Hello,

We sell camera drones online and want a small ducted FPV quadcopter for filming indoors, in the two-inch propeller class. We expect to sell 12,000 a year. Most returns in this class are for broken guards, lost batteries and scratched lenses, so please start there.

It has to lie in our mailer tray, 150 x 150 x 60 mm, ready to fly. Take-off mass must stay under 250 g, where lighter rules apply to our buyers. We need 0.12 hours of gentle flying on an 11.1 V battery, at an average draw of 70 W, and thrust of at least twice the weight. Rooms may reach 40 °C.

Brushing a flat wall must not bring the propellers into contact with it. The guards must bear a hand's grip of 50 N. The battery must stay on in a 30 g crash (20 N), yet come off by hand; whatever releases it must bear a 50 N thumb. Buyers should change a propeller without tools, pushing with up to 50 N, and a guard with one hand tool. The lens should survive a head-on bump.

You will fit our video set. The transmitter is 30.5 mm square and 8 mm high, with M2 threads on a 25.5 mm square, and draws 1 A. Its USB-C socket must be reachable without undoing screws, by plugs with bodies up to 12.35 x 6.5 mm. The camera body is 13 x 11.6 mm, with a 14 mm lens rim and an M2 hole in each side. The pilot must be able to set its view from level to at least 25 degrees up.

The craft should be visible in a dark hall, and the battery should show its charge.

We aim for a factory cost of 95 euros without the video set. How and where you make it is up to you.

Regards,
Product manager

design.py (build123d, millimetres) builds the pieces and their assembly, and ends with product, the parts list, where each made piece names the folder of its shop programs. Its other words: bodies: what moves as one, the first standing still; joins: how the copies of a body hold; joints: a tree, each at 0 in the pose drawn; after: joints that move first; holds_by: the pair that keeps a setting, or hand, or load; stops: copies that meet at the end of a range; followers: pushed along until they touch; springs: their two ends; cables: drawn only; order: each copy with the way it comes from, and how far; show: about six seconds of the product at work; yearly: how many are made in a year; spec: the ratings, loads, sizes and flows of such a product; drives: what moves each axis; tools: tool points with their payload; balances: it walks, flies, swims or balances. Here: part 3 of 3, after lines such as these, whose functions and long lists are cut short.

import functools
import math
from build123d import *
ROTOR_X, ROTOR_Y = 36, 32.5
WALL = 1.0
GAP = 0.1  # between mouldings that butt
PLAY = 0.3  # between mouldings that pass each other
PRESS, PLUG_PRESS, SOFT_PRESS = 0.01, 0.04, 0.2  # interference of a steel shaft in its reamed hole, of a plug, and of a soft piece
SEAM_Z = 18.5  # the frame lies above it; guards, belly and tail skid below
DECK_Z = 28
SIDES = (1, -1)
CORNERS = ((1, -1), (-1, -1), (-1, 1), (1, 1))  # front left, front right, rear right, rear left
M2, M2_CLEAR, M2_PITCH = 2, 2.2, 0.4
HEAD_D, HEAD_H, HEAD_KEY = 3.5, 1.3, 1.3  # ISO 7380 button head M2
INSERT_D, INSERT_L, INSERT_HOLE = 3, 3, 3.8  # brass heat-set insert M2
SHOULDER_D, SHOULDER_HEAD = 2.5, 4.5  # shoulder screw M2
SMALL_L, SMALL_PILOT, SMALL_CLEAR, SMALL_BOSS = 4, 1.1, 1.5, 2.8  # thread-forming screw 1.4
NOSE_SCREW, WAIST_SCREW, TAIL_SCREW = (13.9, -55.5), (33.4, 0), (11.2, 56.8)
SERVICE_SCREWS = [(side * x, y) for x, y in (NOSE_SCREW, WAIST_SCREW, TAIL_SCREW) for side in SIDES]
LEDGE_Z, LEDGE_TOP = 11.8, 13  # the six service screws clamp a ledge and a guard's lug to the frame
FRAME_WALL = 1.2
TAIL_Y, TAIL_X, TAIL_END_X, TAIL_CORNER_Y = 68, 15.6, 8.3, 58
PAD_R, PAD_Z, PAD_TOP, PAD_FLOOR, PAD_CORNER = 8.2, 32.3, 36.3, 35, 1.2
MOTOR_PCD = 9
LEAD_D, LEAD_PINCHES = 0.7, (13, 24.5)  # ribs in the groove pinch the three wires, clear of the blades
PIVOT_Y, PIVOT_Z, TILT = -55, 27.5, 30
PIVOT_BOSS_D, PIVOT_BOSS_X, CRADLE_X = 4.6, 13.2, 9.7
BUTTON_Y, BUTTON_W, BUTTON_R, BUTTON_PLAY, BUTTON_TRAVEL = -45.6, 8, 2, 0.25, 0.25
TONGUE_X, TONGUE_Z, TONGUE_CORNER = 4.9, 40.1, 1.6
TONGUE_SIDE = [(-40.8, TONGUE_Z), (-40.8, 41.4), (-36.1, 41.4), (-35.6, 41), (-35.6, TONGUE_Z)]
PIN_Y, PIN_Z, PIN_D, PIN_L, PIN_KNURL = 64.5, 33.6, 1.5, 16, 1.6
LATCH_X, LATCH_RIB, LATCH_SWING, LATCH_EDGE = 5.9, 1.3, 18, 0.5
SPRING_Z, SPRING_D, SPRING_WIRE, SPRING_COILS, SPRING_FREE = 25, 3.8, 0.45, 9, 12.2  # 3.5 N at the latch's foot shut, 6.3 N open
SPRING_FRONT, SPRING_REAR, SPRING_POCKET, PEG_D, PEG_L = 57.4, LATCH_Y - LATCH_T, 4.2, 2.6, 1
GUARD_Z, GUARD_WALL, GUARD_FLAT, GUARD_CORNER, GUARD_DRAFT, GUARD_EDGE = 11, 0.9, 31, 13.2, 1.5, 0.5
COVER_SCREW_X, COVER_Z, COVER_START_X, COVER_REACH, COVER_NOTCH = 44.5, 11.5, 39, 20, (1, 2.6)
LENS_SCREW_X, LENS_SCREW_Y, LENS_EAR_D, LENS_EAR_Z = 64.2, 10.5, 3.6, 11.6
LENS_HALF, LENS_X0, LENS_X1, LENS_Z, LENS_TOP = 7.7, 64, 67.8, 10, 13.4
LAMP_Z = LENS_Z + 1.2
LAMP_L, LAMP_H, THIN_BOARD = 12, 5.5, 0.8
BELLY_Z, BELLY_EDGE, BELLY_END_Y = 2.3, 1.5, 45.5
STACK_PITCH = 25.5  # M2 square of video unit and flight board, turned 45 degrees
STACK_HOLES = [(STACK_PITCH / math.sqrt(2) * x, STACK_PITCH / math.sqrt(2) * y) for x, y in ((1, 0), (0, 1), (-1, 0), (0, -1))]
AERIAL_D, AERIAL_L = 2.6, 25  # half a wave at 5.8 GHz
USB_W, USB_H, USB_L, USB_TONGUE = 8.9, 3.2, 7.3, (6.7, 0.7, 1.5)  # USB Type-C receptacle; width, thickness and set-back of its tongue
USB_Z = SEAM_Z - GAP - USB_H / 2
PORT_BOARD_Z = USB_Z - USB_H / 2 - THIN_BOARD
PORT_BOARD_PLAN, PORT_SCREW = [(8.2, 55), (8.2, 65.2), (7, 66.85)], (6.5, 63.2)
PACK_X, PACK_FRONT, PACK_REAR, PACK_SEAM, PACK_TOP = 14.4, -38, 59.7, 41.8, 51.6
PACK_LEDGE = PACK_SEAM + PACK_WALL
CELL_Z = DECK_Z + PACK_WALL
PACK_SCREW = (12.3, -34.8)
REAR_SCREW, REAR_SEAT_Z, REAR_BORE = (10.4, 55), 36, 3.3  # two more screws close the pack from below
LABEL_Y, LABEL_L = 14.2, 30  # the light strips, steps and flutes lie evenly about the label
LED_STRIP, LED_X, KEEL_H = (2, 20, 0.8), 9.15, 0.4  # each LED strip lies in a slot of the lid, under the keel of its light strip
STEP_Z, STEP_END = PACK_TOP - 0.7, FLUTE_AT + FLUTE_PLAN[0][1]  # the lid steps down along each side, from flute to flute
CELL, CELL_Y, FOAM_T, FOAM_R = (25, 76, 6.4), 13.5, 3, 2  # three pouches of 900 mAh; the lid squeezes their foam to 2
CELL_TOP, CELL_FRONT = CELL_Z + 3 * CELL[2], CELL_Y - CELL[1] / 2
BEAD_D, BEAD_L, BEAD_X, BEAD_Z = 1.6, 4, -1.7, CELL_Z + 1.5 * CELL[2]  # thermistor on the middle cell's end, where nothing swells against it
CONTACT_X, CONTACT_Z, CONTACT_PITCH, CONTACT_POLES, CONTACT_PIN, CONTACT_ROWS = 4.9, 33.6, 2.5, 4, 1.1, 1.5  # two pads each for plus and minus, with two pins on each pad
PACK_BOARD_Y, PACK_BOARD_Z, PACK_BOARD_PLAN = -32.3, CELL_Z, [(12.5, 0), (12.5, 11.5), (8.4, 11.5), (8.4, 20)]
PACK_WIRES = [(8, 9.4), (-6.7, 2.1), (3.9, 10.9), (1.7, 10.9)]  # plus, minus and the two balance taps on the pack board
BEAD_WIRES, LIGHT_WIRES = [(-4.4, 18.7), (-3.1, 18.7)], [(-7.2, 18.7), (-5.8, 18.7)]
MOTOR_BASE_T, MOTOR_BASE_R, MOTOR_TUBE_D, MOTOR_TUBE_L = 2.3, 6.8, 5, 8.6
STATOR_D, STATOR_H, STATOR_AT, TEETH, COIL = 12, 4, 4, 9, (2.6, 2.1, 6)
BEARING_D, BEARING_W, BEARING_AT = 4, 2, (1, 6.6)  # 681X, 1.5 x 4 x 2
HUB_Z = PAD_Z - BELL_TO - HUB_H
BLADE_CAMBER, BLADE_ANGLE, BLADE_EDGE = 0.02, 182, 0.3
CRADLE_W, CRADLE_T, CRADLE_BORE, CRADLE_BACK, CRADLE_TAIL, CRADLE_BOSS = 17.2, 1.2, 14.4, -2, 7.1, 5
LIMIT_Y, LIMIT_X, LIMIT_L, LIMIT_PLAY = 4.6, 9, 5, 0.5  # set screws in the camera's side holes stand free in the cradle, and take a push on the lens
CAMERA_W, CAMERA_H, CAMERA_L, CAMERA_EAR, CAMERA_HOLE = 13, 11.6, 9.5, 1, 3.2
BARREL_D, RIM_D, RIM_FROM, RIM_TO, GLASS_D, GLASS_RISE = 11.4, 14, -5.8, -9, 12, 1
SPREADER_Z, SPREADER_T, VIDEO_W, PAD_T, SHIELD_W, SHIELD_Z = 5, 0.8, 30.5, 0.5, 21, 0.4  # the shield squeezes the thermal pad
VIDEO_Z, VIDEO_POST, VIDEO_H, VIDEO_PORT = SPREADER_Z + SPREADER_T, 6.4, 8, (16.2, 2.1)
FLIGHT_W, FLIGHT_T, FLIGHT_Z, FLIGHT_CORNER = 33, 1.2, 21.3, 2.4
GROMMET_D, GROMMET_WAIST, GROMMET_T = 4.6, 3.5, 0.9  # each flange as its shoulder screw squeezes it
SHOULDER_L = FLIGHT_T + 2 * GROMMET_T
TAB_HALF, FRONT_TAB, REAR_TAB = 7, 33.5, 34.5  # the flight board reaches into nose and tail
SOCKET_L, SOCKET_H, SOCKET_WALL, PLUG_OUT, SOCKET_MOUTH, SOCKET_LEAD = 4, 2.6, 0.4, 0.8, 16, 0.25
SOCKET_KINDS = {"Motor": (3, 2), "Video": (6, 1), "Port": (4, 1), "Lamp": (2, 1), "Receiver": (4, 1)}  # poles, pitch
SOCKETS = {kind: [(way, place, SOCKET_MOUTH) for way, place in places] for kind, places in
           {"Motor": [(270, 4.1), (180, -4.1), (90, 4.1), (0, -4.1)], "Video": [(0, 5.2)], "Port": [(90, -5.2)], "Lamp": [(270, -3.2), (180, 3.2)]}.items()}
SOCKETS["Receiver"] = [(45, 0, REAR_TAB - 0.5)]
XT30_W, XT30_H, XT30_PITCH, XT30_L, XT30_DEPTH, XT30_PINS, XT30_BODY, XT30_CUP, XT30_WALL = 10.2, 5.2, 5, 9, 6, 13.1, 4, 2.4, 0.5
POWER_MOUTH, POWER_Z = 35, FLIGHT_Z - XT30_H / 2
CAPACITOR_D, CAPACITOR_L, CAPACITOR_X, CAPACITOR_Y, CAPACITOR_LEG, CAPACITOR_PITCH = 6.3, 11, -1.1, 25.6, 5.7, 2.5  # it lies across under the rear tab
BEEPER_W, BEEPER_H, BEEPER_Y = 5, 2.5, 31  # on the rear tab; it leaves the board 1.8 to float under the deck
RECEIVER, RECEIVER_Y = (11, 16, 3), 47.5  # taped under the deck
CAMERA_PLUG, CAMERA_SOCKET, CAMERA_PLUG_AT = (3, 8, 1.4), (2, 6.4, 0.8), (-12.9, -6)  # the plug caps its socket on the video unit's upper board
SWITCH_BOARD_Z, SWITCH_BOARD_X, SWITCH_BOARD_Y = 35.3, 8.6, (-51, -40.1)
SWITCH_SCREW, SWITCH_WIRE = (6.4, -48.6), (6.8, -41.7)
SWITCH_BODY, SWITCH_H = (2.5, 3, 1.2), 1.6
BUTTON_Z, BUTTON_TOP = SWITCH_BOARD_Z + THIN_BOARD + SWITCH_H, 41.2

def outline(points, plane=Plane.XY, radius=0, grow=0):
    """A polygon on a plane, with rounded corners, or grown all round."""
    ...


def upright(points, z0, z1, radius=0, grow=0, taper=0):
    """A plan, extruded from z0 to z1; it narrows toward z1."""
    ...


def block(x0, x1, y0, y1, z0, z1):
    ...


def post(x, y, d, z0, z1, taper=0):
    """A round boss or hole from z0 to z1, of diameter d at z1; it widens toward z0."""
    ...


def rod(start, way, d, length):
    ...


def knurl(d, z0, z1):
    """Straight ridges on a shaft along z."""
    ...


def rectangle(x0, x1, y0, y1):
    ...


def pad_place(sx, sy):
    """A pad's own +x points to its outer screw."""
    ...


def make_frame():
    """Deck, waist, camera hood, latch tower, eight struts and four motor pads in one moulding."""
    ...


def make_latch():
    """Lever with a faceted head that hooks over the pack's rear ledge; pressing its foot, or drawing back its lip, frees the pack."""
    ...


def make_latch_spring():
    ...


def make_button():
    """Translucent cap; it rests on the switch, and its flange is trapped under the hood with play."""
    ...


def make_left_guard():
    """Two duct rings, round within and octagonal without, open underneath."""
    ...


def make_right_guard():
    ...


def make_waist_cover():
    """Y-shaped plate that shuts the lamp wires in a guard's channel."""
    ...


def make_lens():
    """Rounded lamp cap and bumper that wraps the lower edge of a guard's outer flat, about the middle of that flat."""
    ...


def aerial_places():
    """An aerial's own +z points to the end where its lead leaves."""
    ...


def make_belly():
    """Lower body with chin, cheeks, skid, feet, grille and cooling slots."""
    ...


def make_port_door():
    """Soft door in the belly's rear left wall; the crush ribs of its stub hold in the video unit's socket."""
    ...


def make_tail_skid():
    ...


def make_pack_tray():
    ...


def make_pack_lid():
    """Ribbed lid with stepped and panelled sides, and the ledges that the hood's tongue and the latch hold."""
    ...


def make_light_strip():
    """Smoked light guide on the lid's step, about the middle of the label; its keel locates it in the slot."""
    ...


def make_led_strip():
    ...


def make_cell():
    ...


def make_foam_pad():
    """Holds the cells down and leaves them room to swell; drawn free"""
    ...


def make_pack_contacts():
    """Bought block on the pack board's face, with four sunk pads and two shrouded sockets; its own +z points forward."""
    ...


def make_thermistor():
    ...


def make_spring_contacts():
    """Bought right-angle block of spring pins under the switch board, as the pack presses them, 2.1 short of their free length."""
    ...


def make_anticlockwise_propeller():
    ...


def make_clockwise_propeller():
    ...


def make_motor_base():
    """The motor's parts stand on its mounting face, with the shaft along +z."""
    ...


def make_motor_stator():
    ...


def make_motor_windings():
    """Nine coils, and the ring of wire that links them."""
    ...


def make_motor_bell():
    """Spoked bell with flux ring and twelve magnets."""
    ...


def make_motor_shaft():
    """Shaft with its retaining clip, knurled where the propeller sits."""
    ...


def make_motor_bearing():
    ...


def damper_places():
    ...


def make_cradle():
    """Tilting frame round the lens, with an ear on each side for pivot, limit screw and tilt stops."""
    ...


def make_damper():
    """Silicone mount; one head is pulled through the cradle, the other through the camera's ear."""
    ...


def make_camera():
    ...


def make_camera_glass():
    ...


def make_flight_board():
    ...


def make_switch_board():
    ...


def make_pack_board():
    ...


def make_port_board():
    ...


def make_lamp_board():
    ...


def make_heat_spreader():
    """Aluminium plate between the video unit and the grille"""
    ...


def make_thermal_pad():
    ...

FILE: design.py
def make_video_unit():
    """Two boards with shield cans on four tapped posts; its USB-C socket faces +x."""
    reach, z = VIDEO_PORT
    with BuildPart() as unit:
        for level in (1.6, VIDEO_POST - 0.9):
            with BuildSketch(Plane.XY.offset(level)):
                RectangleRounded(VIDEO_W, VIDEO_W, (VIDEO_W - STACK_PITCH) / 2)
            extrude(amount=0.9)
        add(block(-SHIELD_W / 2, SHIELD_W / 2, -SHIELD_W / 2, SHIELD_W / 2, SHIELD_Z, VIDEO_H))
        with Locations((0, 0, VIDEO_POST / 2)), GridLocations(STACK_PITCH, STACK_PITCH, 2, 2):
            Cylinder(HEAD_D / 2, VIDEO_POST)
            Cylinder(M2 / 2, VIDEO_POST, mode=Mode.SUBTRACT)
        with BuildSketch(Plane.YZ.offset(reach)), Locations((0, z)):
            SlotOverall(USB_W, USB_H)
        extrude(amount=-USB_L)
        with BuildSketch(Plane.YZ.offset(reach)), Locations((0, z)):
            SlotOverall(USB_W - 0.6, USB_H - 0.6)
        extrude(amount=-5, mode=Mode.SUBTRACT)
        width, thick, back = USB_TONGUE
        add(block(reach - USB_L, reach - back, -width / 2, width / 2, z - thick / 2, z + thick / 2))
        with Locations((*CAMERA_PLUG_AT, VIDEO_POST)):
            Box(*CAMERA_SOCKET, align=(Align.CENTER, Align.CENTER, Align.MIN))
    return unit.part


def make_aerial():
    with BuildPart() as aerial:
        Cylinder(AERIAL_D / 2, AERIAL_L)
        fillet(aerial.edges().filter_by(GeomType.CIRCLE), 0.4)
    return aerial.part


def make_capacitor():
    """It lies along x under the board's face at z = 0, with its legs bent up into their holes."""
    r, leg = CAPACITOR_D / 2, CAPACITOR_LEG - CAPACITOR_X
    with BuildPart() as can:
        add(rod((-CAPACITOR_L / 2, 0, -r), (1, 0, 0), CAPACITOR_D, CAPACITOR_L))
        fillet(can.edges().filter_by(GeomType.CIRCLE), 0.5)
        for y in (-CAPACITOR_PITCH / 2, CAPACITOR_PITCH / 2):
            with BuildLine():
                FilletPolyline((0, y, -r), (leg, y, -r), (leg, y, 0), radius=0.8)
            with BuildSketch(Plane((0, y, -r), z_dir=(1, 0, 0))):
                Circle(0.25)
            sweep()
    return can.part


def make_beeper():
    with BuildPart() as beeper:
        Box(BEEPER_W, BEEPER_W, BEEPER_H, align=(Align.CENTER, Align.CENTER, Align.MIN))
        chamfer(beeper.edges().filter_by(Axis.Z), 0.5)
        with Locations((0, 0, BEEPER_H)):
            Hole(0.5, 0.6)
    return beeper.part


def make_receiver():
    """Radio receiver in its sleeve, with a ceramic aerial on its board."""
    with BuildPart() as receiver:
        Box(*RECEIVER, align=(Align.CENTER, Align.CENTER, Align.MAX))
        fillet(receiver.edges().filter_by(Axis.Y), 0.6)
    return receiver.part


def make_camera_plug():
    with BuildPart() as plug:
        Box(*CAMERA_PLUG, align=(Align.CENTER, Align.CENTER, Align.MIN))
        chamfer(plug.edges().group_by(Axis.Z)[-1], 0.2)
        width, length, depth = CAMERA_SOCKET
        Box(width - PLUG_PRESS, length - PLUG_PRESS, depth, align=(Align.CENTER, Align.CENTER, Align.MIN), mode=Mode.SUBTRACT)
    return plug.part


def make_grommet():
    """Drawn free."""
    r, waist, bore, flange = GROMMET_D / 2, GROMMET_WAIST / 2, SHOULDER_D / 2, GROMMET_T + SOFT_PRESS
    with BuildPart() as grommet:
        revolve(outline([(bore, -flange), (r, -flange), (r, 0), (waist, 0), (waist, FLIGHT_T), (r, FLIGHT_T), (r, FLIGHT_T + flange), (bore, FLIGHT_T + flange)], Plane.XZ), Axis.Z)
    return grommet.part


def plug_width(kind):
    poles, pitch = SOCKET_KINDS[kind]
    return poles * pitch + 0.8


def plug_plan(kind, press=0):
    """A plug's body, keyed by one cut corner, and its neck."""
    half, back, neck = (plug_width(kind) + press) / 2, SOCKET_WALL - SOCKET_L, plug_width(kind) / 2 - 0.3
    return [(back + 0.6, -half), (-SOCKET_WALL, -half), (-SOCKET_WALL, -neck), (PLUG_OUT, -neck), (PLUG_OUT, neck), (-SOCKET_WALL, neck), (-SOCKET_WALL, half), (back, half), (back, 0.6 - half)]


def make_socket(kind):
    """Vertical-mating socket under the flight board: open below, with a lead-in; the lead leaves at x = 0 toward +x."""
    half = plug_width(kind) / 2
    with BuildPart() as socket:
        add(block(-SOCKET_L, 0, -half - SOCKET_WALL, half + SOCKET_WALL, SOCKET_WALL - SOCKET_H, 0))
        add(upright(plug_plan(kind), -SOCKET_H, -SOCKET_WALL), mode=Mode.SUBTRACT)
        add(upright(rectangle(SOCKET_WALL - SOCKET_L, -SOCKET_WALL, -half, half), SOCKET_WALL - SOCKET_H, SOCKET_WALL - SOCKET_H + 2 * SOCKET_LEAD, grow=SOCKET_LEAD, taper=45), mode=Mode.SUBTRACT)
    return socket.part


def make_plug(kind):
    """A finger presses it up into its socket; a nail lifts it by the neck."""
    with BuildPart() as plug:
        add(upright(plug_plan(kind, PLUG_PRESS), -SOCKET_H, -SOCKET_WALL))
    return plug.part


def xt30_section(x, wall=0):
    """Square at plus, chamfered at minus."""
    y, z, cut = XT30_W / 2, XT30_H / 2, 1.4
    return outline([(y, -z), (y, z), (cut - y, z), (-y, z - cut), (-y, cut - z), (cut - y, -z)], Plane.YZ.offset(x), grow=-wall)


def make_power_socket():
    """XT30PW-M, with its mouth at x = 0, facing +x."""
    with BuildPart() as socket:
        extrude(xt30_section(0), XT30_L, dir=(-1, 0, 0))
        extrude(xt30_section(0, XT30_WALL), XT30_DEPTH, dir=(-1, 0, 0), mode=Mode.SUBTRACT)
        for y in (-XT30_PITCH / 2, XT30_PITCH / 2):
            with BuildLine():
                FilletPolyline((-XT30_L, y, 0), (-XT30_PINS, y, 0), (-XT30_PINS, y, XT30_H / 2), radius=1.2)
            with BuildSketch(Plane((-XT30_L, y, 0), z_dir=(1, 0, 0))):
                Circle(0.8)
            sweep()
    return socket.part


def make_power_plug():
    """XT30U-F, with a lead-in on its nose, and two solder cups."""
    with BuildPart() as plug:
        extrude(xt30_section(0, XT30_WALL - PLUG_PRESS / 2), XT30_DEPTH - GAP, dir=(-1, 0, 0))
        chamfer(plug.edges().group_by(Axis.X)[0], 0.4)
        extrude(xt30_section(0), XT30_BODY, dir=(1, 0, 0))
        add([rod((XT30_BODY, y, 0), (1, 0, 0), 2.6, XT30_CUP) for y in (-XT30_PITCH / 2, XT30_PITCH / 2)])
    return plug.part


def make_usb_socket():
    """USB Type-C receptacle with its mouth at y = 0, facing +y."""
    with BuildPart() as socket:
        with BuildSketch(Plane.XZ):
            SlotOverall(USB_W, USB_H)
        extrude(amount=USB_L)
        with BuildSketch(Plane.XZ):
            SlotOverall(USB_W - 0.6, USB_H - 0.6)
        extrude(amount=USB_L - 1, mode=Mode.SUBTRACT)
        width, thick, back = USB_TONGUE
        add(block(-width / 2, width / 2, -USB_L, -back, -thick / 2, thick / 2))
    return socket.part


def make_switch_body():
    with BuildPart() as body:
        Box(*SWITCH_BODY, align=(Align.CENTER, Align.CENTER, Align.MIN))
        add(post(0, 0, 1.6, SWITCH_BODY[2] - 0.4 - BUTTON_TRAVEL, SWITCH_H), mode=Mode.SUBTRACT)
    return body.part


def make_switch_plunger():
    with BuildPart() as plunger:
        add(post(0, 0, 1.5, SWITCH_BODY[2] - 0.4, SWITCH_H))
    return plunger.part


# ======== Fasteners; each but the latch pin bears on z = 0, with its shank along -z ========

def make_button_screw(length):
    with BuildPart() as screw:
        with BuildSketch(Plane.XZ):
            with BuildLine():
                Polyline((1, HEAD_H), (0, HEAD_H), (0, -length), (M2 / 2 - 0.2, -length), (M2 / 2, 0.2 - length), (M2 / 2, 0), (HEAD_D / 2, 0), (HEAD_D / 2, 0.3))
                RadiusArc((HEAD_D / 2, 0.3), (1, HEAD_H), -1.6)
            make_face()
        revolve(axis=Axis.Z)
        with BuildSketch(Plane.XY.offset(HEAD_H)):
            RegularPolygon(HEAD_KEY / 2, 6, major_radius=False)
        extrude(amount=-0.9, mode=Mode.SUBTRACT)
    return screw.part


def make_shoulder_screw():
    """Its shoulder seats on the insert, and so sets the grommet's squeeze."""
    with BuildPart() as screw:
        add([post(0, 0, SHOULDER_HEAD, 0, HEAD_H), post(0, 0, SHOULDER_D, -SHOULDER_L, 0), post(0, 0, M2, -SHOULDER_L - INSERT_L, 0)])
        chamfer([screw.edges().filter_by(GeomType.CIRCLE).sort_by(Axis.Z)[end] for end in (0, -1)], 0.2)
        with BuildSketch(Plane.XY.offset(HEAD_H)):
            RegularPolygon(HEAD_KEY / 2, 6, major_radius=False)
        extrude(amount=-0.9, mode=Mode.SUBTRACT)
    return screw.part


def make_limit_screw():
    """Set screw ISO 4026."""
    with BuildPart() as screw:
        add(post(0, 0, M2, -LIMIT_L, 0))
        chamfer(screw.edges().group_by(Axis.Z)[0], 0.25)
        with BuildSketch():
            RegularPolygon(0.45, 6, major_radius=False)
        extrude(amount=-1.5, mode=Mode.SUBTRACT)
    return screw.part


def make_small_screw(length):
    """Pan head thread-forming screw 1.4 with a cross recess."""
    with BuildPart() as screw:
        revolve(outline([(0, -length), (0.15, -length), (0.7, 1.1 - length), (0.7, 0), (1.35, 0), (1.35, 0.65), (0.95, 1.15), (0, 1.15)], Plane.XZ), Axis.Z)
        with BuildSketch(Plane.XY.offset(1.15)):
            Rectangle(1.4, 0.35)
            Rectangle(0.35, 1.4)
        extrude(amount=-0.6, mode=Mode.SUBTRACT)
    return screw.part


def make_insert(length):
    with BuildPart() as insert:
        add(post(0, 0, INSERT_D, -length, 0))
        add(post(0, 0, M2, -length, 0), mode=Mode.SUBTRACT)
    return insert.part


def make_latch_pin():
    with BuildPart() as pin:
        add(post(0, 0, PIN_D, 0, PIN_L))
        chamfer(pin.edges().filter_by(GeomType.CIRCLE), 0.15)
        add(knurl(PIN_D, PIN_L - PIN_KNURL, PIN_L - 0.2))
    return pin.part


# ======== Places ========

UPSIDE_DOWN = Rot(180, 0, 0)
CAMERA = Pos(0, PIVOT_Y, PIVOT_Z) * Rot(-TILT, 0, 0)
FLIGHT = Pos(0, 0, FLIGHT_Z) * Rot(0, 0, 45)
MOTORS = [pad_place(*corner) * Pos(0, 0, PAD_Z) * UPSIDE_DOWN for corner in CORNERS]
PROPELLERS = [Pos(sx * ROTOR_X, sy * ROTOR_Y, HUB_Z) * Rot(0, 0, sy * (BLADE_ANGLE if sx > 0 else 180 - BLADE_ANGLE)) for sx, sy in CORNERS]
FLATS = [Pos(0, sy * ROTOR_Y) * Rot(0, 0, 90 - 90 * sx) for sx, sy in CORNERS]
LAMP = Plane((LENS_X0, 0, LAMP_Z), x_dir=(0, 1, 0), z_dir=(1, 0, 0)).location
PACK_BOARD = Plane((0, PACK_BOARD_Y + THIN_BOARD, PACK_BOARD_Z), x_dir=(1, 0, 0), z_dir=(0, -1, 0)).location
STRIPS = [Pos(0, LABEL_Y, STEP_Z) * Rot(0, 0, turn) for turn in (0, 180)]
SWITCH = Pos(0, BUTTON_Y, SWITCH_BOARD_Z + THIN_BOARD)
POWER = Pos(0, -POWER_MOUTH, POWER_Z) * Rot(0, 0, -90)


def socket_places(kind):
    return [FLIGHT * Rot(0, 0, way) * Pos(reach, place) for way, place, reach in SOCKETS[kind]]


if __name__ == "__main__":
    screws = {length: make_button_screw(length) for length in (5, 6, 10)}
    small, shoulder, limit = make_small_screw(SMALL_L), make_shoulder_screw(), make_limit_screw()
    insert, pivot_insert = make_insert(INSERT_L), make_insert(CRADLE_X - CRADLE_BORE / 2)
    clockwise, anticlockwise = make_clockwise_propeller(), make_anticlockwise_propeller()
    base, stator, windings, bell, shaft, bearing = make_motor_base(), make_motor_stator(), make_motor_windings(), make_motor_bell(), make_motor_shaft(), make_motor_bearing()
    cover, lens, lamp, damper, grommet, cell, aerial = make_waist_cover(), make_lens(), make_lamp_board(), make_damper(), make_grommet(), make_cell(), make_aerial()
    light_strip, led_strip = make_light_strip(), make_led_strip()
    sockets, plugs = ({kind: make(kind) for kind in SOCKET_KINDS} for make in (make_socket, make_plug))
    assembly = Compound(children=[
        Location() * make_frame(),  # Frame-1
        Location() * make_belly(),  # Belly-1
        Location() * make_tail_skid(),  # Tail skid-1
        Location() * make_left_guard(),  # Left guard-1
        Location() * make_right_guard(),  # Right guard-1
        *[Rot(0, 0, turn) * cover for turn in (0, 180)],  # Waist cover
        *[place * lens for place in FLATS],  # Lens
        *[place * LAMP * lamp for place in FLATS],  # Lamp board
        Rot(0, 0, 45) * make_port_door(),  # Port door-1
        Location() * make_latch(),  # Latch-1
        Pos(-PIN_L / 2, PIN_Y, PIN_Z) * Rot(0, 90, 0) * make_latch_pin(),  # Latch pin-1
        Pos(0, SPRING_FRONT, SPRING_Z) * Rot(-90, 0, 0) * make_latch_spring(),  # Latch spring-1
        Pos(0, BUTTON_Y, BUTTON_Z) * make_button(),  # Button-1
        Pos(0, 0, SWITCH_BOARD_Z) * make_switch_board(),  # Switch board-1
        SWITCH * make_switch_body(),  # Power switch-1
        SWITCH * make_switch_plunger(),  # Switch plunger-1
        Location() * make_spring_contacts(),  # Spring contacts-1
        CAMERA * make_cradle(),  # Cradle-1
        *[CAMERA * Pos(x, 0, z) * Rot(-90, 0, 0) * damper for x, z in damper_places()],  # Damper
        CAMERA * make_camera(),  # Camera-1
        CAMERA * make_camera_glass(),  # Camera glass-1
        *[place * base for place in MOTORS],  # Motor base
        *[place * stator for place in MOTORS],  # Motor stator
        *[place * windings for place in MOTORS],  # Motor windings
        *[place * Pos(0, 0, z) * bearing for place in MOTORS for z in BEARING_AT],  # Motor bearing
        *[place * bell for place in MOTORS],  # Motor bell
        *[place * shaft for place in MOTORS],  # Motor shaft
        *[place * clockwise for place in PROPELLERS[0::2]],  # Clockwise propeller
        *[place * anticlockwise for place in PROPELLERS[1::2]],  # Anticlockwise propeller
        FLIGHT * make_flight_board(),  # Flight board-1
        *[Pos(x, y, FLIGHT_Z) * grommet for x, y in STACK_HOLES],  # Grommet
        *[place * sockets["Motor"] for place in socket_places("Motor")],  # Motor socket
        *[place * plugs["Motor"] for place in socket_places("Motor")],  # Motor plug
        *[place * sockets["Video"] for place in socket_places("Video")],  # Video socket
        *[place * plugs["Video"] for place in socket_places("Video")],  # Video plug
        *[place * sockets["Port"] for place in socket_places("Port")],  # Port socket
        *[place * plugs["Port"] for place in socket_places("Port")],  # Port plug
        *[place * sockets["Lamp"] for place in socket_places("Lamp")],  # Lamp socket
        *[place * plugs["Lamp"] for place in socket_places("Lamp")],  # Lamp plug
        *[place * sockets["Receiver"] for place in socket_places("Receiver")],  # Receiver socket
        *[place * plugs["Receiver"] for place in socket_places("Receiver")],  # Receiver plug
        POWER * make_power_socket(),  # Power socket-1
        POWER * make_power_plug(),  # Power plug-1
        Pos(CAPACITOR_X, CAPACITOR_Y, FLIGHT_Z) * make_capacitor(),  # Capacitor-1
        Pos(0, BEEPER_Y, FLIGHT_Z + FLIGHT_T) * make_beeper(),  # Beeper-1
        Pos(0, RECEIVER_Y, DECK_Z - FRAME_WALL) * make_receiver(),  # Receiver-1
        Pos(0, 0, SPREADER_Z) * Rot(0, 0, 45) * make_heat_spreader(),  # Heat spreader-1
        Pos(0, 0, VIDEO_Z) * Rot(0, 0, 45) * make_thermal_pad(),  # Thermal pad-1
        Pos(0, 0, VIDEO_Z) * Rot(0, 0, 45) * make_video_unit(),  # Video unit-1
        Rot(0, 0, 45) * Pos(*CAMERA_PLUG_AT, VIDEO_Z + VIDEO_POST) * make_camera_plug(),  # Camera plug-1
        *[place * aerial for place in aerial_places()],  # Aerial
        Pos(0, 0, PORT_BOARD_Z) * make_port_board(),  # Port board-1
        Pos(0, TAIL_Y, USB_Z) * make_usb_socket(),  # USB socket-1
        Location() * make_pack_tray(),  # Pack tray-1
        Location() * make_pack_lid(),  # Pack lid-1
        *[place * light_strip for place in STRIPS],  # Light strip
        *[place * Pos(LED_X, 0, -KEEL_H) * led_strip for place in STRIPS],  # LED strip
        *[Pos(0, CELL_Y, CELL_Z + k * CELL[2]) * cell for k in range(3)],  # Cell
        Pos(0, CELL_Y, CELL_TOP) * make_foam_pad(),  # Foam pad-1
        Pos(BEAD_X, CELL_FRONT - BEAD_D / 2, BEAD_Z) * make_thermistor(),  # Thermistor-1
        PACK_BOARD * make_pack_board(),  # Pack board-1
        PACK_BOARD * Pos(0, CONTACT_Z - PACK_BOARD_Z, THIN_BOARD) * make_pack_contacts(),  # Pack contacts-1

        *[Pos(side * PACK_SCREW[0], PACK_SCREW[1], PACK_LEDGE) * small for side in SIDES],  # Pack screw
        *[Pos(side * REAR_SCREW[0], REAR_SCREW[1], REAR_SEAT_Z) * UPSIDE_DOWN * small for side in SIDES],  # Pack screw
        *[pad_place(*corner) * Rot(0, 0, turn) * Pos(MOTOR_PCD / 2, 0, PAD_FLOOR) * screws[5] for corner in CORNERS for turn in (0, 120, 240)],  # Motor screw
        *[Pos(x, y, LEDGE_Z) * UPSIDE_DOWN * screws[10] for x, y in SERVICE_SCREWS],  # Service screw
        *[Pos(x, y, SEAM_Z) * UPSIDE_DOWN * insert for x, y in SERVICE_SCREWS],  # Insert
        *[Pos(x, y, FLIGHT_Z - GROMMET_T) * UPSIDE_DOWN * shoulder for x, y in STACK_HOLES],  # Board screw
        *[Pos(x, y, FLIGHT_Z + FLIGHT_T + GROMMET_T) * UPSIDE_DOWN * insert for x, y in STACK_HOLES],  # Insert
        *[Pos(side * COVER_SCREW_X, 0, COVER_Z) * UPSIDE_DOWN * screws[5] for side in SIDES],  # Cover screw
        *[Pos(side * COVER_SCREW_X, 0, COVER_Z + WALL) * UPSIDE_DOWN * insert for side in SIDES],  # Insert
        *[Pos(x, y, BELLY_Z) * UPSIDE_DOWN * screws[6] for x, y in STACK_HOLES],  # Grille screw
        *[Pos(side * PIVOT_BOSS_X, PIVOT_Y, PIVOT_Z) * Rot(0, 90 * side, 0) * screws[6] for side in SIDES],  # Tilt screw
        *[Pos(side * CRADLE_X, PIVOT_Y, PIVOT_Z) * Rot(0, 90 * side, 0) * pivot_insert for side in SIDES],  # Cradle insert
        *[CAMERA * Pos(side * LIMIT_X, LIMIT_Y, 0) * Rot(0, 90 * side, 0) * limit for side in SIDES],  # Limit screw
        *[place * Pos(LENS_SCREW_X, side * LENS_SCREW_Y, LENS_EAR_Z) * UPSIDE_DOWN * small for place in FLATS for side in SIDES],  # Lens screw
        *[Pos(side * SWITCH_SCREW[0], SWITCH_SCREW[1], SWITCH_BOARD_Z) * UPSIDE_DOWN * small for side in SIDES],  # Switch screw
        *[Pos(side * PORT_SCREW[0], PORT_SCREW[1], PORT_BOARD_Z + THIN_BOARD) * small for side in SIDES],  # Port screw
    ])


# ======== Cables ========

def cable(d, finish, *points, body="craft"):
    """A cable through points, each with the way that it runs there; a point may be (body, point)."""
    owners = [p[0] if len(p) == 2 else body for p in (tuple(p) for p in points)]
    spots = [Vector(p[1] if len(p) == 2 else p) for p in (tuple(p) for p in points)]
    steps = [(b - a).normalized() for a, b in zip(spots, spots[1:])]
    ways = [steps[0], *((a + b).normalized() for a, b in zip(steps, steps[1:])), steps[-1]]
    return {"d": d, "finish": finish, "through": [[owner, [round(v, 2) for v in spot], [round(v, 3) for v in way]] for owner, spot, way in zip(owners, spots, ways)]}


def on(place, *points):
    return [(place * Pos(point)).position for point in points]


def motor_leads():
    """Three wires from each stator, along the groove under the inner strut, to their plug."""
    run = [(4.9, 29.4), (6.8, 31.5), (9.6, 32.9), (13, 31.9), (20, 27.6), (25.5, 24.1), (29, 21.3), (31.3, 20.1)]
    return [cable(LEAD_D, "black rubber", *on(pad_place(*corner) * Rot(0, 0, 180), *((s, wire * (LEAD_D if s < 28 else 0.9), z) for s, z in run))) for corner in CORNERS for wire in (-1, 0, 1)]


def lamp_leads():
    """A twin lead from the flight board through the waist and the guard's channel to each lamp."""
    leads = []
    for sx, sy in CORNERS:
        round_duct = [(ROTOR_X + r * math.cos(math.radians(a)), sy * (ROTOR_Y - r * math.sin(math.radians(a))), 15.5) for r, a in ((28.9, 73), (29, 55), (28.8, 38), (28.35, 26), (28.35, 19), (28.8, 12.3))]
        spread = -0.4 * sy
        inside = [(9.6 + spread, -14.1 + spread, 20), (11.2 + spread, -15.9 + spread, 18.5), (11.3 + spread, -15.5 + spread, 16), (11 + spread, -12.5, 14.8),
                  (13.5, -7.5 - 2 * spread, 15), (20, -1.5 + 2.2 * sy, 15.3), (28, 2.9 * sy, 15.5), (WAIST_SCREW[0], 3.3 * sy, 15.5), (39, 3.2 * sy, 15.5)]
        leads.append(cable(0.6, "white plastic", *((sx * x, y, z) for x, y, z in inside + round_duct)))
    return leads


def power_leads():
    """Two wires from the switch board, in a loop beside the camera, to the cups of the power plug."""
    cups = -POWER_MOUTH - XT30_BODY - XT30_CUP
    run = [(*SWITCH_WIRE, SWITCH_BOARD_Z), (6.7, -41.4, 32.5), (8.3, -41.7, 27.9), (8.5, -44.2, 24), (7.4, -44.8, 21.5), (5.5, -44.3, 19.6), (2.9, -42.1, 18.5), (XT30_PITCH / 2, cups, POWER_Z)]
    return [cable(1.6, finish, *((side * x, y, z) for x, y, z in run)) for side, finish in ((1, "red rubber"), (-1, "black rubber"))]


def video_leads():
    """The six-wire lead and the camera's bundle lie in loops over the video unit, so that the belly can hang below the frame while they are plugged."""
    unit, top, loop_z, middle = Rot(0, 0, 45), VIDEO_Z + VIDEO_POST, 15, -0.8
    leads = []
    for k, finish in enumerate(("red rubber", "black rubber", "white rubber", "grey rubber", "brown rubber", "yellow rubber")):
        r = 3.5 + k
        out = [(u, middle + r, z) for u, z in ((SOCKET_MOUTH + PLUG_OUT, 20), (18.6, 19.2), (19.2, 17.5), (18.4, 15.8), (16, loop_z), (8, loop_z))]
        turn = [(-r * math.sin(math.radians(a)), middle + r * math.cos(math.radians(a)), loop_z) for a in range(0, 181, 45)]
        leads.append(cable(0.7, finish, *on(unit, *out, *turn, *((u, middle - r, z) for u, z in ((6, loop_z), (10, loop_z), (12.5, 14.2), (14, top))))))
    u, v = CAMERA_PLUG_AT[0], CAMERA_PLUG_AT[1] + CAMERA_PLUG[1] / 2
    back = on(CAMERA, (0, CAMERA_L, -3), (0, CAMERA_L + 2.6, -3.6))
    loop = [(0, -43, 15.4), (0, -38, 14.2), (0.4, -27, 14.2), (1.4, -19, 15.8), (2.4, -8, 17), (2.6, 4, 17), (0, 9.6, 17), (-6, 10.4, 17), (-12, 5.6, 16.8)]
    return [*leads, cable(1.2, "black rubber", *(("camera", spot) for spot in back), *loop, *on(unit, (-11.4, 8.6, 15.4), (u, v + 6, 13.4), (u, v, top + CAMERA_PLUG[2] / 2)))]


def body_leads():
    """The port's lead with slack for the tail skid, the receiver's four wires, and the aerials' coaxial leads."""
    top = VIDEO_Z + VIDEO_POST
    port = cable(1, "grey rubber", (-8.2, 15.6, 20), (-9, 18, 19), (-8.2, 20.6, 16), (-6.4, 25, 13.6), (-5, 31, 13.4), (-4.8, 35.4, 15.4), (-5, 38.6, 20), (-5, 42.6, 22), (-5.2, 46.3, 20.2),
                 (-4.6, 49.6, 17.9), (-3, 54.1, 18.2), (-1.8, 55.9, 17), (-1, 56.5, PORT_BOARD_Z + THIN_BOARD))
    receiver_run = [(REAR_TAB - 0.5 + PLUG_OUT, 20), (38, 19.6), (44, 18.6), (50, 19), (53, 21), (53.6, DECK_Z - FRAME_WALL - RECEIVER[2])]
    receiver = [cable(0.6, finish, *((k - 1.5, y, z) for y, z in receiver_run)) for k, finish in enumerate(("red rubber", "black rubber", "white rubber", "yellow rubber"))]
    front, rear = (on(place, (0, 0, AERIAL_L / 2), (0, 0, AERIAL_L / 2 + 2)) for place in aerial_places())
    coax = [cable(0.8, "grey plastic", *front, (4.6, -24, 11.6), (4.4, -18.4, 13.6), (4, -14.6, 13.8), (3.8, -12.8, top)),
            cable(0.8, "grey plastic", *rear, (2.4, 23.6, 13.9), (3.2, 18, 13.9), (3.7, 14.6, 13.8), (3.8, 12.8, top))]
    return [port, *receiver, *coax]


def pack_leads():
    """Plus, minus, two balance taps and the wires of thermistor and LED strips to the pack board, and the straps that put the cells in series."""
    front, board = CELL_FRONT, PACK_BOARD_Y + THIN_BOARD
    level = [CELL_Z + (k + 0.5) * CELL[2] for k in range(3)]
    wires = [(1.6, "red rubber", 6, level[2]), (1.6, "black rubber", -6, level[0]), (0.7, "white rubber", 4, level[0]), (0.7, "yellow rubber", -4, level[1])]
    pads = [(x, PACK_BOARD_Z + y) for x, y in PACK_WIRES]
    leads = [cable(d, finish, (x, front, z), ((x + to_x) / 2, (front + board) / 2, (z + to_z) / 2), (to_x, board, to_z), body="pack") for (d, finish, x, z), (to_x, to_z) in zip(wires, pads)]
    leads += [cable(0.3, "white plastic", (BEAD_X + side * 0.3, front - BEAD_D / 2, BEAD_Z + BEAD_L / 2), (x, front - 2, PACK_BOARD_Z + y - 2), (x, board, PACK_BOARD_Z + y), body="pack")
              for side, (x, y) in zip((-1, 1), BEAD_WIRES)]
    start, under, over = LABEL_Y - LED_STRIP[1] / 2 + 1, STEP_Z - KEEL_H - LED_STRIP[2], CELL_TOP + 0.6
    for side in SIDES:
        for k, (finish, (to_x, y)) in enumerate(zip(("red plastic", "black plastic"), LIGHT_WIRES)):
            x = side * LED_X + k - 0.5
            run = [(x, start, under), (x, start - 2, over), (x, start - 10, over), (x, -15, over), ((x + to_x) / 2, -21, over + 0.2 * side), (to_x, -27.5, over + 0.3 * side - 0.4)]
            leads.append(cable(0.4, finish, *run, (to_x, board, PACK_BOARD_Z + y), body="pack"))
    return leads + [cable(0.6, "tin", (x, front, low), (x, front - 2.4, low + 1), (x, front - 3.3, low + CELL[2] / 2), (x, front - 2.4, low + CELL[2] - 1), (x, front, low + CELL[2]), body="pack")
                    for x, low in ((6, level[0]), (-6, level[1]))]


# ======== Product ========

def copies(name, first, last=None):
    return [f"{name}-{k}" for k in range(first, (last or first) + 1)]


def put(names, way=None, travel=30, **more):
    step = {"put": [names] if isinstance(names, str) else names, **more}
    return {**step, "from": list(way), "travel": travel} if way else step


def made(folder, material, finish, **more):
    return {"folder": folder, "material": material, "finish": finish, **more}


def button_screw(length):
    return {"bought": f"button head socket screw M2 x {length}, ISO 7380, with thread lock patch", "material": "steel", "finish": "nickel", "grams": round(0.06 + 0.02 * length, 2),
            "threads": [{"male": True, "d": M2, "pitch": M2_PITCH, "from": [0, 0, 0], "to": [0, 0, -length]}]}


def tapped(places, depth):
    return [{"male": False, "d": M2, "pitch": M2_PITCH, "from": [x, y, 0], "to": [x, y, depth]} for x, y in places]


def motor_parts(k):
    return [*(f"Motor {part}-{k}" for part in ("base", "stator", "windings", "bell", "shaft")), *copies("Motor bearing", 2 * k - 1, 2 * k)]


def guard_steps(name, k, flats):
    steps = [put(f"{name}-1"), put(f"Insert-{10 + k}", DOWN, 10)]
    for n in flats:
        steps += [{"group": f"lamp {n}", "steps": [put(f"Lens-{n}"), put(f"Lamp board-{n}", UP, 10)]}, put(f"@lamp {n}", DOWN, 12), put(copies("Lens screw", 2 * n - 1, 2 * n), DOWN, 10)]
    return [{"group": name, "steps": [*steps, put(f"Waist cover-{k}", DOWN, 8), put(f"Cover screw-{k}", DOWN, 10)]}, put(f"@{name}", DOWN)]


def plug_step(kind):
    return put(copies(f"{kind} plug", 1, len(SOCKETS[kind])), DOWN, 15)


UP, DOWN, LEFT, RIGHT, FORE, AFT = (0, 0, 1), (0, 0, -1), (1, 0, 0), (-1, 0, 0), (0, -1, 0), (0, 1, 0)
GREY, MOTOR, CAMERA_UNIT, TACT = "#3e3e41 plastic", "brushless outrunner motor 1204, 6200 KV, 3S, 5 A, knurled shaft 1.5", "4K FPV camera, uncased, 155 degree lens", "tactile switch 3 x 2.5 x 1.6, 1.6 N"
ROTORS = ["front left rotor", "front right rotor", "rear right rotor", "rear left rotor"]
PROPELLER_COPIES = ["Clockwise propeller-1", "Anticlockwise propeller-1", "Clockwise propeller-2", "Anticlockwise propeller-2"]
SOCKET_COPIES = [("Power socket-1", "Power plug-1"), *((f"{kind} socket-{k + 1}", f"{kind} plug-{k + 1}") for kind, places in SOCKETS.items() for k in range(len(places)))]
PACK_PIVOT, PACK_SWING = [0, TONGUE_SIDE[-1][0], TONGUE_Z], 34  # the pack tips up about the tongue, and is then drawn out from under it
SPIN = 3600

product = {
    "name": "Two-inch ducted FPV camera quadcopter",
    "yearly": 12000,
    "balances": True,
    "pieces": {
        "Frame": made("frame", "PA6-GF30", GREY),
        "Belly": made("belly", "PA6", GREY),
        "Tail skid": made("tail_skid", "PA6", GREY),
        "Left guard": made("left_guard", "PA6-GF30", GREY),
        "Right guard": made("right_guard", "PA6-GF30", GREY),
        "Waist cover": made("waist_cover", "PA6", GREY),
        "Lens": made("lens", "PC", "#8c8c90 plastic"),
        "Port door": made("port_door", "TPU", GREY),
        "Latch": made("latch", "PA6-GF30", GREY),
        "Latch spring": made("latch_spring", "spring steel", "steel"),
        "Button": made("button", "PC", "#303033 plastic"),
        "Cradle": made("cradle", "PA6-GF30", "black plastic"),
        "Damper": made("damper", "silicone", "#2a2a2c rubber"),
        "Clockwise propeller": made("clockwise_propeller", "PC", "#d2d3d6 plastic"),
        "Anticlockwise propeller": made("anticlockwise_propeller", "PC", "#d2d3d6 plastic"),
        "Pack tray": made("pack_tray", "PC V0", GREY),
        "Pack lid": made("pack_lid", "PC V0", "#47474a plastic"),
        "Light strip": made("light_strip", "PC", "#6f6f76 plastic"),
        "Foam pad": made("foam_pad", "foam", "black foam"),
        "Heat spreader": made("heat_spreader", "aluminium 5052-H32", "black anodised"),
        "Flight board": made("flight_board", "FR4", "blue"),
        "Switch board": made("switch_board", "FR4", "black"),
        "Pack board": made("pack_board", "FR4", "green"),
        "Port board": made("port_board", "FR4", "black"),
        "Lamp board": made("lamp_board", "FR4", "white"),
        "Motor base": {"bought": MOTOR, "material": "aluminium 7075", "finish": "black anodised", "grams": 0.8,
                       "threads": tapped([(MOTOR_PCD / 2 * math.cos(math.radians(a)), MOTOR_PCD / 2 * math.sin(math.radians(a))) for a in (0, 120, 240)], MOTOR_BASE_T)},
        "Motor stator": {"bought": MOTOR, "material": "silicon steel", "finish": "#3f7d32 paint", "grams": 1.2},
        "Motor windings": {"bought": MOTOR, "material": "copper", "finish": "copper", "grams": 1.1},
        "Motor bearing": {"bought": MOTOR, "material": "bearing steel", "finish": "steel", "grams": 0.1},
        "Motor bell": {"bought": MOTOR, "material": "aluminium, steel and neodymium", "finish": "#2c2c2f paint", "grams": 2},
        "Motor shaft": {"bought": MOTOR, "material": "stainless steel", "finish": "steel", "grams": 0.2},
        "Camera": {"bought": CAMERA_UNIT, "material": "magnesium", "finish": "black plastic", "grams": 7.5,
                   "threads": [{"male": False, "d": M2, "pitch": M2_PITCH, "from": [side * CAMERA_W / 2, LIMIT_Y, 0], "to": [side * (CAMERA_W / 2 - CAMERA_HOLE), LIMIT_Y, 0]} for side in SIDES]},
        "Camera plug": {"bought": "micro-coaxial board plug of the camera's lead", "material": "stainless steel", "finish": "steel", "grams": 0.05},
        "Receiver": {"bought": "radio control receiver 2.4 GHz, 5 V, serial, 11 x 16 x 3, with ceramic aerial", "material": "FR4", "finish": "black plastic", "grams": 0.7},
        "Power socket": {"bought": "XT30PW-M right-angle board connector, 20 A", "material": "brass in nylon", "finish": "#e8b818 plastic", "grams": 0.9},
        "Power plug": {"bought": "XT30U-F cable connector, 20 A", "material": "brass in nylon", "finish": "#e8b818 plastic", "grams": 0.8},
        "Camera glass": {"bought": CAMERA_UNIT, "material": "glass", "finish": "#34363f paint", "grams": 0.5},
        "Video unit": {"bought": "digital video transmitter 5.8 GHz, uncased, 7.4 to 26.4 V", "material": "FR4 and nickel silver", "finish": "nickel", "grams": 14,
                       "threads": tapped([(sx * STACK_PITCH / 2, sy * STACK_PITCH / 2) for sx, sy in CORNERS], VIDEO_POST)},
        "Thermal pad": {"bought": "self-adhesive thermal pad 21 x 21 x 0.5", "material": "silicone", "finish": "#7fb4d8 rubber", "grams": 0.5},
        "Aerial": {"bought": "sleeve dipole aerial 5.8 GHz, 2.6 x 25", "material": "brass", "finish": "black plastic", "grams": 0.6},
        "Cell": {"bought": "lithium polymer pouch cell 3.7 V 900 mAh 20C", "material": "aluminium laminate", "finish": "aluminium", "grams": 18},
        "Pack contacts": {"bought": "battery contact block, 4 sunk pads of 12 A and 2 shrouded sockets of 2 A, pitch 2.5", "material": "brass in nylon", "finish": "black plastic", "inside": "gold", "grams": 0.7},
        "LED strip": {"bought": "self-adhesive flexible LED strip 12 V 20 mA with resistor and leads, 2 x 20 x 0.8", "material": "polyimide", "finish": "white plastic", "grams": 0.06},
        "Thermistor": {"bought": "NTC thermistor bead 10 k, 1.6 x 4, with leads", "material": "ceramic in epoxy", "finish": "black plastic", "grams": 0.03},
        "Spring contacts": {"bought": "right-angle spring pin connector, two rows of 4 pins of 6 A, pitch 2.5, stroke 2.3", "material": "brass in nylon", "finish": "gold", "grams": 0.6},
        "Power switch": {"bought": TACT, "material": "nylon", "finish": "steel", "grams": 0.02},
        "Switch plunger": {"bought": TACT, "material": "nylon", "finish": "black plastic", "grams": 0.01},
        "Capacitor": {"bought": "electrolytic capacitor 220 uF 25 V, 6.3 x 11", "material": "aluminium", "finish": "#1d2a55 plastic", "grams": 0.5},
        "Beeper": {"bought": "surface-mount magnetic beeper 5 V, 5 x 5 x 2.5", "material": "LCP", "finish": "black plastic", "grams": 0.1},
        "USB socket": {"bought": "USB-C receptacle, 16 pins", "material": "stainless steel", "finish": "nickel", "grams": 0.6},
        "Grommet": {"bought": "silicone board grommet M2", "material": "silicone", "finish": "#3b6fd0 rubber", "grams": 0.04},
        **{f"{kind} {part}": {"bought": f"vertical-mating wire-to-board {part}, {poles} poles, pitch {pitch}, {5 if kind == 'Motor' else 1} A", "material": "nylon", "finish": finish, "grams": 0.08}
           for kind, (poles, pitch) in SOCKET_KINDS.items() for part, finish in (("socket", "#e6dcc4 plastic"), ("plug", "white plastic"))},
        "Latch pin": {"bought": "hinge pin 1.5 x 16, knurled at one end", "material": "stainless steel", "finish": "steel", "grams": 0.22},
        "Insert": {"bought": "INSERT M2x3"},
        "Cradle insert": {"bought": "INSERT M2x2.5"},
        "Motor screw": button_screw(5),
        "Cover screw": button_screw(5),
        "Board screw": {"bought": "shoulder screw 2.5 x 3, M2 x 3, with thread lock patch", "material": "stainless steel", "finish": "steel", "grams": 0.3,
                        "threads": [{"male": True, "d": M2, "pitch": M2_PITCH, "from": [0, 0, -SHOULDER_L], "to": [0, 0, -SHOULDER_L - INSERT_L]}]},
        "Grille screw": button_screw(6),
        "Tilt screw": button_screw(6),
        "Service screw": button_screw(10),
        "Limit screw": {"bought": "ISO4026 M2x5"},  # set with thread lock
        "Pack screw": {"bought": "TAPPING 1.4x4"},
        "Lens screw": {"bought": "TAPPING 1.4x4"},
        "Port screw": {"bought": "TAPPING 1.4x4"},
        "Switch screw": {"bought": "TAPPING 1.4x4"},
    },
    "bodies": {
        "craft": ["Frame-1"],
        **{name: [f"Motor bell-{k + 1}", f"Motor shaft-{k + 1}", PROPELLER_COPIES[k]] for k, name in enumerate(ROTORS)},
        "camera": ["Cradle-1", "Camera-1", "Camera glass-1", *copies("Damper", 1, 4), *copies("Cradle insert", 1, 2), *copies("Tilt screw", 1, 2), *copies("Limit screw", 1, 2)],
        "latch": ["Latch-1"],
        "button": ["Button-1"],
        "plunger": ["Switch plunger-1"],
        "pack": ["Pack tray-1", "Pack lid-1", *copies("Light strip", 1, 2), *copies("LED strip", 1, 2), *copies("Cell", 1, 3), "Foam pad-1", "Thermistor-1", "Pack board-1", "Pack contacts-1", *copies("Pack screw", 1, 4)],
    },
    "joins": [
        *([name, "Frame-1", "press"] for name in copies("Insert", 1, 10)), ["Insert-11", "Left guard-1", "press"], ["Insert-12", "Right guard-1", "press"],
        *([name, "Cradle-1", "press"] for name in copies("Cradle insert", 1, 2)),
        *([name, f"Motor shaft-{k + 1}", "press"] for k, name in enumerate(PROPELLER_COPIES)),
        *([name, other, "snap"] for name in copies("Damper", 1, 4) for other in ("Cradle-1", "Camera-1")),
        *([socket, "Flight board-1", "solder"] for socket, _ in SOCKET_COPIES), *([plug, socket, "press"] for socket, plug in SOCKET_COPIES),
        ["Camera plug-1", "Video unit-1", "press"],
        *([f"Lamp board-{k}", f"Lens-{k}", "glue"] for k in range(1, 5)), *([name, "Belly-1", "glue"] for name in copies("Aerial", 1, 2)),
        ["Camera glass-1", "Camera-1", "glue"], ["Latch pin-1", "Frame-1", "press"], ["Port door-1", "Video unit-1", "press"], ["Thermal pad-1", "Heat spreader-1", "glue"],
        ["Power switch-1", "Switch board-1", "solder"], ["Spring contacts-1", "Switch board-1", "solder"], ["USB socket-1", "Port board-1", "solder"],
        ["Pack contacts-1", "Pack board-1", "solder"], ["Beeper-1", "Flight board-1", "solder"], ["Capacitor-1", "Flight board-1", "solder"],  # a bead of silicone steadies the can
        ["Cell-1", "Pack tray-1", "glue"], ["Cell-2", "Cell-1", "glue"], ["Cell-3", "Cell-2", "glue"], ["Foam pad-1", "Cell-3", "glue"], ["Thermistor-1", "Cell-2", "glue"],
        ["Receiver-1", "Frame-1", "glue"], *([f"LED strip-{k}", f"Light strip-{k}", "glue"] for k in (1, 2)), *([name, "Pack lid-1", "glue"] for name in copies("Light strip", 1, 2)),
    ],
    "joints": [
        *({"name": name, "type": "hinge", "on": "craft", "moves": name, "at": [sx * ROTOR_X, sy * ROTOR_Y, PAD_Z - STATOR_AT], "axis": [0, 0, 1]} for name, (sx, sy) in zip(ROTORS, CORNERS)),
        {"name": "camera tilt", "type": "hinge", "on": "craft", "moves": "camera", "at": [0, PIVOT_Y, PIVOT_Z], "axis": [1, 0, 0], "range": [0, TILT], "holds_by": ["Tilt screw-1", "Frame-1"]},
        {"name": "latch", "type": "hinge", "on": "craft", "moves": "latch", "at": [0, PIN_Y, PIN_Z], "axis": [-1, 0, 0], "range": [0, LATCH_SWING]},
        {"name": "button", "type": "slide", "on": "craft", "moves": "button", "at": [0, BUTTON_Y, BUTTON_Z], "axis": [0, 0, -1], "range": [-PLAY, BUTTON_TRAVEL], "holds_by": "hand"},
        {"name": "plunger", "type": "slide", "on": "craft", "moves": "plunger", "at": [0, BUTTON_Y, BUTTON_Z], "axis": [0, 0, -1], "range": [0, BUTTON_TRAVEL], "holds_by": ["Switch plunger-1", "Power switch-1"]},
        # The pack has no pin: it hooks under the tongue, and comes off aft once it is tipped
        {"name": "pack", "type": "hinge", "on": "craft", "moves": "pack", "at": PACK_PIVOT, "axis": [1, 0, 0], "range": [0, PACK_SWING], "after": {"latch": LATCH_SWING}},
    ],
    "stops": [
        *({"joint": "camera tilt", "at": at, "between": ["Cradle-1", "Frame-1"]} for at in (0, TILT)),
        *({"joint": "latch", "at": at, "between": ["Latch-1", "Frame-1"]} for at in (0, LATCH_SWING)),
        {"joint": "button", "at": -PLAY, "between": ["Button-1", "Frame-1"]}, {"joint": "plunger", "at": BUTTON_TRAVEL, "between": ["Switch plunger-1", "Power switch-1"]},
        {"joint": "pack", "at": 0, "between": ["Pack tray-1", "Frame-1"]}, {"joint": "pack", "at": PACK_SWING, "between": ["Pack lid-1", "Frame-1"]},
    ],
    "followers": [{"joint": "plunger", "between": ["Switch plunger-1", "Button-1"], "toward": -1}],
    "springs": [{"copy": "Latch spring-1", "from": ["craft", [0, SPRING_FRONT, SPRING_Z]], "to": ["latch", [0, SPRING_REAR, SPRING_Z]]}],
    # 1.5 mNm an ampere. In still air a propeller takes 2.6 mNm at 27,000 rpm in hover, and 7 mNm, 4.5 A, at 44,000 rpm for 1.2 N, where the current limit holds it;
    # it reaches 48,000 rpm only as the airspeed unloads it
    "drives": [{"joint": name, "by": [f"Motor stator-{k + 1}", f"Motor bell-{k + 1}"], "rated": 0.004, "peak": 0.007, "speed": 288000} for k, name in enumerate(ROTORS)],
    "tools": [{"on": "Camera-1", "at": list(on(CAMERA, (0, RIM_TO, 0))[0]), "payload_kg": 0}],
    # Rails: pack, 11.1 V 18 A, through the pack board's 20 A fuse and protection (self-starting cell monitor, thermistor, two MOSFETs), four 6 A pins a pole and the
    #   switch board's two MOSFETs, in two 20 AWG wires and a keyed XT30 plug to the flight board with its shunt, capacitor and clamp diode. The flight board reads the
    #   shunt and limits the throttle at 17 A: 4 x 3.9 A for the motors, 1 A for the video unit, 0.3 A for the rest. 5 V 2 A from its step-down converter for lamps,
    #   beeper and receiver; 3.3 V 0.25 A from its regulator for processor, gyro and speed controllers. Converter and USB each feed the 5 V rail through a Schottky diode,
    #   so that USB alone runs neither motors nor video unit.
    #   The pack is charged off the craft, by a plug-on adapter; each balance tap has a resettable fuse.
    # Light strips: pack voltage, 40 mA, by a resettable fuse and a MOSFET on the pack board; a pin through the lid's hole presses its switch, and they blink the charge.
    # Motors: one speed controller each on the flight board (six MOSFETs of 5 A or more, push-pull gate drive, back-EMF sensing, braking), by three wires and a keyed plug.
    # Receiver: 5 V and serial data by four wires. It carries the pilot's commands, also while he has the video unit switched off to keep it cool.
    # Video unit: switched pack voltage (on after a reset), 1 A, serial data and a second command line by a six-wire lead; camera by a slack micro-coaxial bundle;
    #   two aerials by coaxial leads, which end in the bought units' own snap-on plugs; these are not drawn
    # Lamps: 5 V by twin leads in the guards. USB-C: four cores from the port board, for set-up only. Gyro and beeper are on the flight board.
    # Stop: the button on the hood has the switch board open its MOSFETs, which cuts every drive; they stay open while its controller is in reset. Disarming and loss of the radio link stop the motors by firmware.
    # Firmware is not part of this design
    "cables": [*motor_leads(), *power_leads(), *video_leads(), *body_leads(), *lamp_leads(), *pack_leads()],
    "order": [
        put("Frame-1"), put(copies("Insert", 1, 10), DOWN, 15),
        *(put(motor_parts(k), DOWN) for k in range(1, 5)), put(copies("Motor screw", 1, 12), UP, 10),
        put("Button-1", DOWN),
        {"group": "switch", "steps": [put("Switch board-1"), put(["Power switch-1", "Switch plunger-1"], UP, 8), put("Spring contacts-1", DOWN, 8)]},
        put("@switch", DOWN), put(copies("Switch screw", 1, 2), DOWN),
        {"group": "camera", "steps": [put("Cradle-1"), put("Cradle insert-1", LEFT, 8), put("Cradle insert-2", RIGHT, 8),
                                      put(copies("Damper", 1, 4), tuple(on(Rot(-TILT, 0, 0), AFT)[0]), 10), put(["Camera-1", "Camera glass-1"], tuple(on(Rot(-TILT, 0, 0), AFT)[0]), 20),
                                      put("Limit screw-1", LEFT, 8), put("Limit screw-2", RIGHT, 8)]},
        put("@camera", DOWN), put("Tilt screw-1", LEFT, 10), put("Tilt screw-2", RIGHT, 10),
        put("Receiver-1", DOWN, 15),
        {"group": "flight", "steps": [put("Flight board-1"), put([*(socket for socket, _ in SOCKET_COPIES), "Capacitor-1"], DOWN, 8), put(["Beeper-1", *copies("Grommet", 1, 4)], UP, 8)]},
        put("@flight", DOWN, 15), put(copies("Board screw", 1, 4), DOWN, 15),
        put("Power plug-1", path=[[0, -XT30_DEPTH - GAP, 0], [0, 0, -15]]), plug_step("Motor"), plug_step("Receiver"),
        *guard_steps("Left guard", 1, (1, 4)), *guard_steps("Right guard", 2, (2, 3)), plug_step("Lamp"),
        {"group": "belly", "steps": [put("Belly-1"), put("Heat spreader-1", UP, 20), put("Thermal pad-1", UP, 20), put("Video unit-1", UP, 20), put(copies("Grille screw", 1, 4), DOWN, 10),
                                     put(copies("Aerial", 1, 2), UP, 25), put("Port door-1", (1, 1, 0), 15), put("Camera plug-1", UP, 15)]},
        # Belly and tail skid hang by their leads while these are plugged
        plug_step("Video"), plug_step("Port"), put("@belly", DOWN), put(copies("Service screw", 1, 4), DOWN, 20),
        {"group": "tail", "steps": [put("Tail skid-1"), {"group": "port", "steps": [put("Port board-1"), put("USB socket-1", UP, 8)]}, put("@port", UP, 10), put(copies("Port screw", 1, 2), UP, 12)]},
        put("@tail", DOWN, 20), put(copies("Service screw", 5, 6), DOWN, 20),
        put(PROPELLER_COPIES, DOWN, 22),
        {"group": "pack", "steps": [put("Pack tray-1"), *(put(name, UP, 20) for name in copies("Cell", 1, 3)), put(["Foam pad-1", "Thermistor-1"], UP, 15),
                                    {"group": "contacts", "steps": [put("Pack board-1"), put("Pack contacts-1", FORE, 8)]}, put("@contacts", UP, 20),
                                    {"group": "lid", "steps": [put("Pack lid-1"), put(copies("Light strip", 1, 2), UP, 8), put(copies("LED strip", 1, 2), DOWN, 15)]}, put("@lid", UP, 20),
                                    put(copies("Pack screw", 1, 2), UP, 15), put(copies("Pack screw", 3, 4), DOWN, 15)]},
        put("@pack", turn={"at": PACK_PIVOT, "axis": [1, 0, 0], "angle": 12}, path=[[0, 3, 0.7], [0, 0, 30]]),
        put("Latch spring-1", AFT, 14), put("Latch-1", turn={"at": [0, PIN_Y, PIN_Z], "axis": [-1, 0, 0], "angle": LATCH_SWING}, path=[[0, 16, 0]]), put("Latch pin-1", LEFT, 20),
    ],
    "show": [
        {"move": {"button": BUTTON_TRAVEL}, "seconds": 0.3}, {"move": {"button": 0}, "seconds": 0.3}, {"light": True, "seconds": 0.3},
        {"move": {"camera tilt": TILT}, "seconds": 0.8}, {"move": {"camera tilt": 0}, "seconds": 0.8},
        {"move": {name: sx * sy * SPIN / 5 for name, (sx, sy) in zip(ROTORS, CORNERS)}, "seconds": 1.5},
        {"move": {name: sx * sy * SPIN for name, (sx, sy) in zip(ROTORS, CORNERS)}, "seconds": 3.6, "steady": True},
    ],
    # Loads: a hand's grip on a guard, a propeller pushed on, the pack at 30 g in a crash, and a thumb on the latch
    "spec": {"size": [135, 136, 52], "grams": 178, "volts": 11.1, "watts": 70, "run_hours": 0.12,
             "loads": [{"on": "Left guard-1", "newtons": 50, "way": list(RIGHT), "at": [ROTOR_X + GUARD_FLAT, ROTOR_Y, SEAM_Z - 2]},
                       {"on": "Frame-1", "newtons": 50, "way": list(UP), "at": [ROTOR_X, ROTOR_Y, PAD_Z]},
                       {"on": "Pack lid-1", "newtons": 20, "way": list(UP), "at": [0, CELL_Y, PACK_TOP]}, {"joint": "latch", "newtons": 50}]},
}
